**Picnic table with attached benches, for parks and viewpoints**

**Who and why**
- Town councils need a table that stands outdoors all year with little care. Long grass and wet soil rot wooden supports, and climbing over a beam to sit down is hard on older visitors.

**Use**
- Six adults, three a side, each with at least 500 mm of bench.
- Seat 400 to 500 mm high and at least 220 mm deep. Top surface 280 to 370 mm above the seat, with at least 220 mm for thighs from the top's edge to 200 mm in.
- Entry from the ends: at least 140 mm between bench and top seen from above, and nothing over 100 mm high to step across.

**Site**
- Fits existing paved bays, 2.0 x 1.5 m.
- Takes the councils' M10 ground anchors at four points, but must be safe without them.
- Matches neighbouring furniture: dark green, with supports that spread towards the ground.

**Loads**
- 3,000 N on each bench; 1,000 N on the top's edge or any foothold; a 500 N shove at the top. No lasting bend in the frame.
- With 3,000 N anywhere across one bench and nobody opposite, the far side stays down.
- A bench sags 10 mm at most under 1,000 N at mid-length.

**Safety and upkeep**
- No gap in the top or seats, and no open hole except at the anchors, over 8 mm.
- Frame life 15 years. One worn board can be changed on site with hand tools.
- Mass up to 100 kg, so that four people can move it.

**Business**
- 200 a year. Works cost up to €500.
- We are a street-furniture maker with metal and timber workshops: cutting, forming, machining, joining and finishing. Outside suppliers offer castings, mouldings, extrusions, galvanising and standard hardware.

# The design

**What the brief comes down to**

Three cases size the table.
- Three sitters on the outer edge of one bench try to tip it. They put 1,500 N on each end of the frame.
- One person at a corner of the top loads the nearer end frame with more than their weight.
- One person at mid-bench sets the thickness of the timber.

Wet ground, the 8 mm limit on openings and a €500 cost limit the choice of joints and finishes.

**Getting in and staying upright**

1. **Cross members at the ground.** The usual A-frame carries its benches on a beam at seat height, which breaks the 100 mm step limit. I put one cross member at the foot of each end frame, with its top 75 mm above the ground. A post rises from its middle to the top, and a leg at each end carries a bench.

2. **Plan size.** A length of 1,750 mm gives each sitter 583 mm and leaves room in the bay. The benches are centred 540 mm from the middle, which makes the table 1,334 mm wide.

3. **Feet under the middle of the bench.** With 3,000 N on the seat's outer edge, 127 mm outside the leg's foot, the tipping moment is 381 Nm. The table's 824 N at 540 mm resists with 445 Nm, without counting the foot plate's outer lip. Counted the same way, a plumb leg 80 mm further in would face 621 Nm with 379 Nm, and would rely on its plate's lip.

4. **A bent leg.** The furniture must spread towards the ground, so the leg's head sits 80 mm inboard of its foot. A straight slanted leg would need angled joints at the cross member. One 25-degree bend leaves the lowest 183 mm plumb, and the cross member butts on it with a square cut. A plumb leg under the bench would be cheaper; the bend is the price of the look.

**Boards that bend little**

5. **Timber.** All twelve planks are one piece: pine, 82 x 34 x 1,750 mm. Recycled plastic, at roughly 1 GPa, would sag about 50 mm where pine sags 4.5.

6. **Frames set in from the ends.** The bolt rows are 1,244 mm apart. Three planks sharing 1,000 N sag 1,000 x 1,244³ / (48 x 11,000 x 806,000) = 4.5 mm. Frames flush with the plank ends would bring this to 10 mm, the whole allowance.

7. **A batten at mid-length.** One plank alone would sag 13.6 mm. A steel flat, 35 x 8 mm, is screwed under each bench and under the top so that neighbours share the load.

8. **Three planks a bench, six for the top.** Two planks would make a seat 168 mm deep, which is too shallow; three make 254 mm. Six give a top 512 mm wide. A seventh would be kinder to plates, but it adds a plank, four stainless bolts, longer bearers and, to keep the way in, longer cross members. Cost decides for six.

9. **Gaps of 4 mm** drain rain and allow swelling.

**A frame that keeps water out**

10. **Steel and sections.** The end frames are S235 tube, 70 x 40 x 3 mm, with the 70 mm side in the plane of the end frame, where sitters bend them. Working at the worst places:
   - Leg: 1,500 N x 207 mm / 10.7 cm³ = 29 MPa.
   - Post: 1,000 N at a plank's end loads the near frame with 1,000 x 1,497 / 1,244 = 1,200 N. At 256 mm this gives 307 Nm, or 29 MPa.
   - Post under a shove along the table, if one post took it all: 500 N x 656 mm / 7.75 cm³ = 42 MPa.

   Yield is 235 MPa.

11. **Three equal rails.** The planks' bolts sit in slots, so the timber cannot be trusted to brace the posts. A 50 x 50 x 3 mm stretcher joins them, and a low rail of the same piece joins the legs under each bench, out of the way in. A person standing at mid-rail causes 1,000 x 1,280 / 4 = 320 Nm, or 41 MPa.

12. **Folded bearers.** Each post and leg carries an angle, 80 x 50 x 5 mm. Its flange holds the bolts and its web takes the bending: 1,500 N x 168 mm / 3.3 cm³ = 76 MPa on a bench. The web's ends are cut back to clear knees. The tube heads have a 5 mm bevel to clear the fold.

13. **Sealed tubes, powder coated.** Hot-dip galvanising needs generous drain openings, which would let in ground water. I close every tube by welding and coat the frame over a zinc-rich primer. Weld gas passes through 6 mm holes inside the joints, from leg to cross member to post to stretcher. The tubes' only outside holes are 6 mm vents in the undersides of the rails.

14. **Foot plates.** Each seals a leg, spreads its load and has a 12 mm hole for the M10 anchor. They hold the cross member 5 mm off the ground; if they sink that far, it bears too.

**Bolts that can be undone years later**

15. A coach bolt's square neck can spin in weathered wood. I use stainless countersunk socket bolts, M8 x 55, held by a 5 mm key while the lock nut turns. Two bolts 40 mm apart at each crossing resist twist. Slots of 14 x 10 mm allow 3 mm each way along the table and 1 mm across.

**Making 200 a year**

No moulds or castings; stock sections and shared pieces serve the cost aim.
- Cross members, posts and rails: sawn square from tube and drilled in jigs; the post's bevel is ground.
- Legs: bent, then mitred, bevelled and drilled.
- Bearers: laser cut with their slots, folded once.
- Foot plates: laser cut.
- Battens: sawn from flat bar, drilled and countersunk.
- Planks: crosscut from planed stock and drilled in one jig, then pressure treated and stained, so the holes are treated too.
- Bought: 48 bolts, 48 large washers, 48 nylon-insert nuts and 24 wood screws, all stainless.

**Assembly**

1. Weld each cross member to its post and legs in a flat fixture. Grind the seams underneath flush and add the foot plates.
2. Join the two end frames with the three rails.
3. Weld on the six bearers, which close the tube heads.
4. Dress, blast, prime and powder coat.
5. Screw the battens to the planks on the workbench, making three panels.
6. Lay the panels on the frame, drop in the bolts, fit washers and waxed nuts, square up and tighten.

**Check against the brief**

- Bay: met, 1,750 x 1,334 mm. Bench per person: met, 583 mm.
- Seat: met, 445 mm high and 254 mm deep. Top above seat: met, 330 mm. Thigh room: met, 246 mm under the bearers, the lowest place there; the stretcher hangs lower, but starts 231 mm in from the top's edge.
- Entry: met, 157 mm gap and 75 mm step.
- Frame loads: the welded frame's sections met by calculation in plain bending, highest about 80 MPa, in the top bearer. Twist and flange bending in the bearers, whose bolts sit 63 mm from the heel, welds and bolted joints to be worked out before release, then tested.
- Plank strength: not shown. 1,000 N at mid-length on one plank alone gives 311 Nm / 15.8 cm³ = 20 MPa, so a timber grade must be set to suit.
- Far side stays down: met by calculation, 445 against 381 Nm.
- Sag: 4.5 mm when shared equally. A sitter on the outer plank loads it more, up to 11 mm if the planks gave no resistance to twist. That would miss the 10 mm, so twist and wet pine's lower stiffness must be worked out, and the planks thickened if it stays over. To be tested there.
- Openings: met as built, 4 mm gaps and 6 mm vents. Planks fitted wet could shrink about 3 mm each, and the slots add play, so assembly needs a moisture limit.
- Mass: met, 84 kg.
- Anchors: met, four holes. They lie under the benches, so the crew marks out, shifts the table, drills and sets it back.
- Look: met, dark green with spreading legs.
- Frame life: 15 years not shown, to be tested. The coating needs a set thickness and corrosivity class, and the vents need plugs after coating, as the legs and cross members can't drain condensation.
- Board change: met, four bolts and two screws. Some screws sit above a rail, with 143 mm free over the stretcher, so a short screwdriver is needed.
- Cost: not costed; parts and labour must be priced against the €500 before release. Six top planks, stock tube, one plank and one rail throughout serve it.

Two weak spots remain. The top is narrow for full place settings. A person on the very end of one plank pulls each bolt with up to about 1.9 kN, still to be tested; wet pine may dent under the heads, so the nuts are retightened after the first season. That is no cure: 1.9 kN on a head's 198 mm² is 9.6 MPa, against about 2.5 MPa for pine across the grain. Each head needs a seat of about 760 mm², such as a 33 mm dished washer let into the wood, which isn't in the model yet.

design.py (build123d, millimetres) builds the pieces and their assembly, and ends with product, the parts list, where each made piece names the folder of its shop programs. Its other words: bodies: what moves as one, the first standing still; joins: how the copies of a body hold; order: each copy with the way it comes from, and how far; carries: the load of its use; yearly: how many are made in a year; spec: the ratings, loads, sizes and flows of such a product.

FILE: design.py
"""Park picnic table: twelve pine planks bolted to a welded, powder-coated steel frame."""
from math import cos, radians, tan

from build123d import *

# Table
LENGTH, TOP_Z, SEAT_Z = 1750, 775, 445
FRAME_X = 660  # middle of each end frame
BENCH_Y = 540  # middle of each bench, and of the feet under it

# Planks
PLANK_W, PLANK_T, PLANK_R = 82, 34, 2  # the sawn ends are eased by sanding
TOP_PLANKS, BENCH_PLANKS = 6, 3
PLANK_GAP = 4  # drains the rain and lets the wood swell
PLANK_PITCH = PLANK_W + PLANK_GAP

# Tubes: 70 x 40 x 3 in the end frames, 50 x 50 x 3 between them
TUBE_D, TUBE_W, RAIL_W, TUBE_R = 70, 40, 50, 6
WALL = 3
RAIL_L = 2 * FRAME_X - TUBE_W
STRETCHER_Z, LOW_RAIL_Z = 565, 200
LEG_LEAN, LEG_BEND_R, KNEE_Z = 25, 3 * TUBE_D, 235  # the leg's two straights cross at the knee
MITRE_STOCK = 2  # left on the bent leg for its mitre

# The end frames have no opening to the ground or the rain. Weld gas leaves by holes inside the joints,
# from leg to base to post to stretcher, and every rail vents through its underside
VENT_D, VENT_IN = 6, 40  # too small for a child's finger

# Bearers folded from plate, and flat battens that share a load between the planks at midspan
FLANGE, WEB, ANGLE_T, BEARER_TRIM = 80, 50, 5, 40
FOLD_R, CORNER_R = 5, 5  # inside the fold, and on the free corners
RELIEF = FOLD_R  # bevel on the head of each post and leg, which clears the fold
TOP_BEARER_L, SEAT_BEARER_L = 500, 250
HEEL_R = FOLD_R + ANGLE_T
HEEL_X = FRAME_X + TUBE_W / 2 + ANGLE_T
BATTEN_W, BATTEN_T = 35, 8

# Foot plate, with a hole for an M10 ground anchor
FOOT_W, FOOT_IN, FOOT_OUT, FOOT_T, FOOT_R = 80, 50, 90, 5, 10
ANCHOR_D, ANCHOR_Y = 12, 65

# Countersunk socket bolts ISO 10642 M8 x 55, flush with the wood, two through each plank on each bearer
BOLT_X, BOLT_PITCH, HEAD_D = 622, 40, 18
BOLT_D, BOLT_L, PLANK_HOLE = 8, 55, 8.5
SOCKET_AF, SOCKET_DEPTH = 5, 3.8  # a hexagon key holds the bolt while its lock nut turns
SLOT_L, SLOT_W = 14, 10  # take up 6 mm either way in the welded frame's length, and the planks' swelling
WASHER_D, WASHER_BORE, WASHER_T = 24, 8.4, 2  # ISO 7093 M8
NUT_AF, NUT_HEX_H, NUT_H, NUT_COLLAR = 13, 6.8, 9.2, 12.2  # nylon-insert nut M8

# Countersunk wood screws 5 x 35, two into each plank from below through its batten
SCREW_D, SCREW_L, SCREW_HEAD, SCREW_POINT = 5, 35, 10, 6
SCREW_HOLE, PILOT_D, PILOT_DEPTH = 5.5, 3.3, 28

TOP_UNDER, SEAT_UNDER = TOP_Z - PLANK_T, SEAT_Z - PLANK_T
BASE_L = 2 * BENCH_Y - TUBE_D
POST_Z = FOOT_T + TUBE_D
POST_L = TOP_UNDER - ANGLE_T - POST_Z
LEG_H = SEAT_UNDER - ANGLE_T - FOOT_T
KNEE_H = KNEE_Z - FOOT_T
BEND_TANGENT = LEG_BEND_R * tan(radians(LEG_LEAN / 2))
LEG_PLUMB = KNEE_H - BEND_TANGENT
LEG_SLANT = (LEG_H - KNEE_H) / cos(radians(LEG_LEAN)) - BEND_TANGENT + TUBE_D / 2 * tan(radians(LEG_LEAN)) + MITRE_STOCK
ON_FLOOR = (Align.CENTER, Align.CENTER, Align.MIN)
HANGING = (Align.CENTER, Align.CENTER, Align.MAX)


def row(count, pitch):
    """Places at an even pitch, centred on zero."""
    return [(i - (count - 1) / 2) * pitch for i in range(count)]


def bolt_row(planks):
    """Places of the bolts or screws across a top or a bench."""
    return [y + dy for y in row(planks, PLANK_PITCH) for dy in row(2, BOLT_PITCH)]


PLANK_BOLTS = [(x, y) for x in (-BOLT_X, BOLT_X) for y in bolt_row(1)]
RAIL_VENTS = row(2, RAIL_L - 2 * VENT_IN)
POST_VENT_Z, LEG_VENT_Z = STRETCHER_Z - POST_Z, TUBE_D / 2


def tube_section(width, height):
    with BuildSketch() as section:
        RectangleRounded(width, height, TUBE_R)
        RectangleRounded(width - 2 * WALL, height - 2 * WALL, TUBE_R - WALL, mode=Mode.SUBTRACT)
    return section.sketch


def relief_plane(head_z, side):
    """Cuts the edge of a tube's head on its +x or -x side."""
    return Plane((side * TUBE_W / 2, 0, head_z - RELIEF), z_dir=(side, 0, 1))


def make_plank():
    """Along x, underside on z = 0."""
    with BuildPart() as plank:
        with BuildSketch(Plane.YZ):
            RectangleRounded(PLANK_W, PLANK_T, PLANK_R, align=(Align.CENTER, Align.MIN))
        extrude(amount=LENGTH / 2, both=True)
        with Locations([(x, y, PLANK_T) for x, y in PLANK_BOLTS]):
            CounterSinkHole(PLANK_HOLE / 2, HEAD_D / 2, counter_sink_angle=90)
        # pilots for the batten's screws
        with Locations([(0, y) for y in bolt_row(1)]):
            Cylinder(PILOT_D / 2, PILOT_DEPTH, align=ON_FLOOR, mode=Mode.SUBTRACT)
    return plank.part


def make_base():
    """Cross member just clear of the ground, along y, between the feet of two legs."""
    with BuildPart() as base:
        with BuildSketch(Plane.XZ):
            add(tube_section(TUBE_W, TUBE_D))
        extrude(amount=BASE_L / 2, both=True)
        Cylinder(VENT_D / 2, TUBE_D, align=ON_FLOOR, mode=Mode.SUBTRACT)  # vent into the post
    return base.part


def make_post():
    """The bearer's web lies on its +x side, the stretcher on its -x side."""
    with BuildPart() as post:
        with BuildSketch():
            add(tube_section(TUBE_W, TUBE_D))
        extrude(amount=POST_L)
        split(bisect_by=relief_plane(POST_L, 1), keep=Keep.BOTTOM)
        with Locations(Plane.YZ.shift_origin((0, 0, POST_VENT_Z))):  # vent into the stretcher
            Cylinder(VENT_D / 2, TUBE_W, align=HANGING, mode=Mode.SUBTRACT)
    return post.part


def bent_leg(side):
    """Rises plumb from its foot, bends toward -y, and is mitred level under the seat bearer, whose web lies on that side."""
    bend_axis = Axis((0, -LEG_BEND_R, LEG_PLUMB), (1, 0, 0))
    with BuildPart() as leg:
        with BuildSketch(Plane.XY.offset(LEG_PLUMB)) as section:
            add(tube_section(TUBE_W, TUBE_D))
        face = section.sketch.face()
        extrude(amount=-LEG_PLUMB)
        revolve(face, bend_axis, LEG_LEAN)
        extrude(face.rotate(bend_axis, LEG_LEAN), amount=LEG_SLANT)
        split(bisect_by=Plane.XY.offset(LEG_H), keep=Keep.BOTTOM)
        split(bisect_by=relief_plane(LEG_H, side), keep=Keep.BOTTOM)
        with Locations(Plane.XZ.shift_origin((0, 0, LEG_VENT_Z))):  # vent into the base
            Cylinder(VENT_D / 2, TUBE_D, align=ON_FLOOR, mode=Mode.SUBTRACT)
    return leg.part


def make_leg():
    return bent_leg(1)


def make_mirror_leg():
    return bent_leg(-1)


def make_foot():
    """Seals the foot of a leg, and spreads its load."""
    with BuildPart() as foot:
        with BuildSketch():
            with Locations((0, -FOOT_IN)):
                RectangleRounded(FOOT_W, FOOT_IN + FOOT_OUT, FOOT_R, align=(Align.CENTER, Align.MIN))
        extrude(amount=FOOT_T)
        with Locations((0, ANCHOR_Y)):
            Hole(ANCHOR_D / 2)
    return foot.part


def make_rail():
    """The stretcher between the posts, and the low rail between the legs of each bench."""
    with BuildPart() as rail:
        with BuildSketch(Plane.YZ):
            add(tube_section(RAIL_W, RAIL_W))
        extrude(amount=RAIL_L / 2, both=True)
        with Locations([(x, 0) for x in RAIL_VENTS]):
            Cylinder(VENT_D / 2, RAIL_W, align=HANGING, mode=Mode.SUBTRACT)
    return rail.part


def bearer(length, planks):
    """Angle along y with its heel on the axis: the flange points to +x, the web to +z."""
    with BuildPart() as angle:
        with BuildSketch(Plane.XZ) as section:
            Rectangle(FLANGE, ANGLE_T, align=Align.MIN)
            Rectangle(ANGLE_T, WEB, align=Align.MIN)
            fillet(section.vertices().sort_by_distance((0, 0))[0], HEEL_R)
            fillet(section.vertices().sort_by_distance((ANGLE_T, ANGLE_T))[0], FOLD_R)
        extrude(amount=length / 2, both=True)
        # the web's ends are cut back, clear of knees
        with BuildSketch(Plane.YZ):
            Rectangle(length, HEEL_R, align=(Align.CENTER, Align.MIN))
            with Locations((0, HEEL_R)):
                Trapezoid(length, WEB - HEEL_R, 90 - BEARER_TRIM, align=(Align.CENTER, Align.MIN))
        extrude(amount=FLANGE, mode=Mode.INTERSECT)
        fillet(angle.edges().filter_by(Axis.Z).group_by(Axis.X)[-1] + angle.edges().filter_by(Axis.X).group_by(Axis.Z)[-1], CORNER_R)
        with BuildSketch():
            with Locations([(HEEL_X - BOLT_X, y) for y in bolt_row(planks)]):
                SlotOverall(SLOT_L, SLOT_W)
        extrude(amount=ANGLE_T, mode=Mode.SUBTRACT)
    return angle.part


def make_top_bearer():
    return bearer(TOP_BEARER_L, TOP_PLANKS)


def make_seat_bearer():
    return bearer(SEAT_BEARER_L, BENCH_PLANKS)


def batten(length, planks):
    """Along y, with its countersunk face on z = 0."""
    with BuildPart() as flat:
        Box(BATTEN_W, length, BATTEN_T, align=HANGING)
        with Locations([(0, y) for y in bolt_row(planks)]):
            CounterSinkHole(SCREW_HOLE / 2, SCREW_HEAD / 2, counter_sink_angle=90)
    return flat.part


def make_top_batten():
    return batten(TOP_BEARER_L, TOP_PLANKS)


def make_seat_batten():
    return batten(SEAT_BEARER_L, BENCH_PLANKS)


def make_bolt():
    with BuildPart() as bolt:
        Cone(BOLT_D / 2, HEAD_D / 2, (HEAD_D - BOLT_D) / 2, align=HANGING)
        Cylinder(BOLT_D / 2, BOLT_L, align=HANGING)
        with BuildSketch():
            RegularPolygon(SOCKET_AF / 2, 6, major_radius=False)
        extrude(amount=-SOCKET_DEPTH, mode=Mode.SUBTRACT)
    return bolt.part


def make_washer():
    with BuildPart() as washer:
        Cylinder(WASHER_D / 2, WASHER_T, align=ON_FLOOR)
        Hole(WASHER_BORE / 2)
    return washer.part


def make_nut():
    with BuildPart() as nut:
        with BuildSketch():
            RegularPolygon(NUT_AF / 2, 6, major_radius=False)
        extrude(amount=NUT_HEX_H)
        Cylinder(NUT_COLLAR / 2, NUT_H, align=ON_FLOOR)
        Hole(BOLT_D / 2)
    return nut.part


def make_screw():
    sink = (SCREW_HEAD - SCREW_D) / 2
    with BuildPart() as screw:
        with BuildSketch(Plane.XZ):
            Polygon((0, 0), (0, -SCREW_L), (SCREW_D / 2, SCREW_POINT - SCREW_L), (SCREW_D / 2, -sink), (SCREW_HEAD / 2, 0), align=None)
        revolve(axis=Axis.Z)
    return screw.part


# Places: left before right, front before back
SIDES = (-1, 1)
CORNERS = [(sx, sy) for sx in SIDES for sy in SIDES]
TOP_YS = row(TOP_PLANKS, PLANK_PITCH)
BENCH_YS = [sy * BENCH_Y + y for sy in SIDES for y in row(BENCH_PLANKS, PLANK_PITCH)]
PLANKS = [(y, TOP_UNDER) for y in TOP_YS] + [(y, SEAT_UNDER) for y in BENCH_YS]
BOLTS = [(x, y + dy, z) for y, z in PLANKS for x, dy in PLANK_BOLTS]
SCREWS = [(y + dy, z) for y, z in PLANKS for dy in bolt_row(1)]
FLIP, UP, DOWN = (180, 0, 0), [0, 0, 1], [0, 0, -1]

if __name__ == "__main__":
    base, post, foot, rail = make_base(), make_post(), make_foot(), make_rail()
    leg, mirror_leg = make_leg(), make_mirror_leg()
    top_bearer, seat_bearer = make_top_bearer(), make_seat_bearer()
    plank, top_batten, seat_batten = make_plank(), make_top_batten(), make_seat_batten()
    bolt, washer, nut, screw = make_bolt(), make_washer(), make_nut(), make_screw()
    assembly = Compound(children=[
        *[Location((sx * FRAME_X, 0, FOOT_T + TUBE_D / 2)) * base for sx in SIDES],  # Base
        *[Location((sx * FRAME_X, 0, POST_Z), 90 - 90 * sx) * post for sx in SIDES],  # Post
        *[Location((sx * FRAME_X, sx * BENCH_Y, FOOT_T), 90 - 90 * sx) * leg for sx in SIDES],  # Leg
        *[Location((sx * FRAME_X, -sx * BENCH_Y, FOOT_T), 90 + 90 * sx) * mirror_leg for sx in SIDES],  # Mirror leg
        *[Location((sx * FRAME_X, sy * BENCH_Y, 0), 90 - 90 * sy) * foot for sx, sy in CORNERS],  # Foot
        Location((0, 0, STRETCHER_Z)) * rail,  # Rail-1
        *[Location((0, sy * BENCH_Y, LOW_RAIL_Z)) * rail for sy in SIDES],  # Rail
        *[Location((sx * HEEL_X, 0, TOP_UNDER), (180, 0, 90 + 90 * sx)) * top_bearer for sx in SIDES],  # Top bearer
        *[Location((sx * HEEL_X, sy * BENCH_Y, SEAT_UNDER), (180, 0, 90 + 90 * sx)) * seat_bearer for sx, sy in CORNERS],  # Seat bearer
        *[Location((0, y, z)) * plank for y, z in PLANKS],  # Plank
        *[Location((x, y, z + PLANK_T)) * bolt for x, y, z in BOLTS],  # Bolt
        *[Location((x, y, z - ANGLE_T), FLIP) * washer for x, y, z in BOLTS],  # Washer
        *[Location((x, y, z - ANGLE_T - WASHER_T), FLIP) * nut for x, y, z in BOLTS],  # Nut
        Location((0, 0, TOP_UNDER - BATTEN_T), FLIP) * top_batten,  # Top batten-1
        *[Location((0, sy * BENCH_Y, SEAT_UNDER - BATTEN_T), FLIP) * seat_batten for sy in SIDES],  # Seat batten
        *[Location((0, y, z - BATTEN_T), FLIP) * screw for y, z in SCREWS],  # Screw
    ])


def copies(name, count, first=1):
    return [f"{name}-{n}" for n in range(first, first + count)]


LEGS = ["Leg-1", "Mirror leg-1", "Mirror leg-2", "Leg-2"]  # in the order of the corners


def end_frame(n):
    """Steps that build one end frame in the flat fixture; the seams under the base are ground flush for the feet."""
    return {"group": f"end frame {n}", "steps": [
        {"put": [f"Base-{n}"]},
        {"put": [f"Post-{n}"], "from": UP, "travel": 50},
        {"put": [LEGS[2 * n - 2]], "from": [0, -1, 0], "travel": 50},
        {"put": [LEGS[2 * n - 1]], "from": [0, 1, 0], "travel": 50},
        {"put": copies("Foot", 2, 2 * n - 1), "from": DOWN, "travel": 50}]}


def panel(name, planks, first, tie):
    """Steps that screw a batten to its planks in a jig on the workbench, where no rail is in the driver's way."""
    return {"group": name, "steps": [
        {"put": copies("Plank", planks, first)},
        {"put": [tie], "from": DOWN, "travel": 40},
        {"put": copies("Screw", 2 * planks, 2 * first - 1), "from": DOWN, "travel": 40}]}


STEEL = {"material": "mild steel S235", "finish": "#2c403c paint"}  # polyester powder over a zinc-rich primer
TIMBER = {"material": "pine", "finish": "#a39c8a paint"}  # pressure treated after machining, then stained grey
STAINLESS = {"material": "stainless steel 304", "finish": "stainless steel"}
TOP, FRONT_BENCH, BACK_BENCH = (copies("Plank", TOP_PLANKS), copies("Plank", BENCH_PLANKS, TOP_PLANKS + 1),
                                copies("Plank", BENCH_PLANKS, TOP_PLANKS + BENCH_PLANKS + 1))
# Watertight MIG welds round each tube end; where a bearer's web or the base covers that end, the seam runs round the lap
# and closes both ends of the relief
WELDS = []
for n in (1, 2):
    WELDS += [(f"Post-{n}", other) for other in (f"Base-{n}", f"Top bearer-{n}", "Rail-1")]
    for k, low_rail in ((2 * n - 1, "Rail-2"), (2 * n, "Rail-3")):
        WELDS += [(LEGS[k - 1], other) for other in (f"Base-{n}", f"Foot-{k}", f"Seat bearer-{k}", low_rail)]
        WELDS += [(f"Foot-{k}", f"Base-{n}")]

product = {
    "name": "Picnic table",
    "yearly": 200,
    "pieces": {
        "Base": {"folder": "base", **STEEL},
        "Post": {"folder": "post", **STEEL},
        "Leg": {"folder": "leg", **STEEL},
        "Mirror leg": {"folder": "mirror_leg", **STEEL},
        "Foot": {"folder": "foot", **STEEL},
        "Rail": {"folder": "rail", **STEEL},
        "Top bearer": {"folder": "top_bearer", **STEEL},
        "Seat bearer": {"folder": "seat_bearer", **STEEL},
        "Top batten": {"folder": "top_batten", **STEEL},
        "Seat batten": {"folder": "seat_batten", **STEEL},
        "Plank": {"folder": "plank", **TIMBER},
        "Bolt": {"bought": "ISO10642 M8x55", **STAINLESS},
        "Washer": {"bought": "large washer ISO 7093 8.4 x 24 x 2 A2", **STAINLESS},
        "Nut": {"bought": "ISO7040 M8", **STAINLESS},  # waxed against galling
        "Screw": {"bought": "WOOD 5x35", **STAINLESS},
    },
    "bodies": {"table": ["Base-1"]},
    "joins": [[a, b, "weld"] for a, b in WELDS],
    "order": [
        end_frame(1), end_frame(2),
        {"put": ["@end frame 1"]},
        {"put": copies("Rail", 3), "from": [1, 0, 0], "travel": 100},
        {"put": ["@end frame 2"], "from": [1, 0, 0], "travel": 100},
        {"put": copies("Top bearer", 2) + copies("Seat bearer", 4), "from": UP, "travel": 80},
        # the welded frame is dressed, blasted and coated before the wood goes on
        panel("top", TOP_PLANKS, 1, "Top batten-1"),
        panel("front bench", BENCH_PLANKS, TOP_PLANKS + 1, "Seat batten-1"),
        panel("back bench", BENCH_PLANKS, TOP_PLANKS + BENCH_PLANKS + 1, "Seat batten-2"),
        *[{"put": [name], "from": UP, "travel": 80} for name in ("@top", "@front bench", "@back bench")],
        {"put": copies("Bolt", len(BOLTS)), "from": UP, "travel": 60},
        {"put": copies("Washer", len(BOLTS)), "from": DOWN, "travel": 20},
        {"put": copies("Nut", len(BOLTS)), "from": DOWN, "travel": 20},
    ],
    # three sitters on each bench, and the weight of one on the top
    "carries": [{"on": FRONT_BENCH, "newtons": 3000}, {"on": BACK_BENCH, "newtons": 3000}, {"on": TOP, "newtons": 1000}],
    "spec": {
        "size": [LENGTH, 2 * BENCH_Y + BENCH_PLANKS * PLANK_PITCH - PLANK_GAP, TOP_Z],
        "grams": 84000,
        "loads": [
            {"on": FRONT_BENCH[0], "newtons": 1000, "way": DOWN, "at": [0, BENCH_YS[0], SEAT_Z]},  # perched on a bench's edge
            {"on": TOP[0], "newtons": 1000, "way": DOWN, "at": [BOLT_X, TOP_YS[0], TOP_Z]},  # sitting on the top's edge
            {"on": "Top bearer-1", "newtons": 500, "way": [1, 0, 0], "at": [-HEEL_X, 0, TOP_UNDER - HEEL_R]},  # a shove along the table
        ],
    },
}
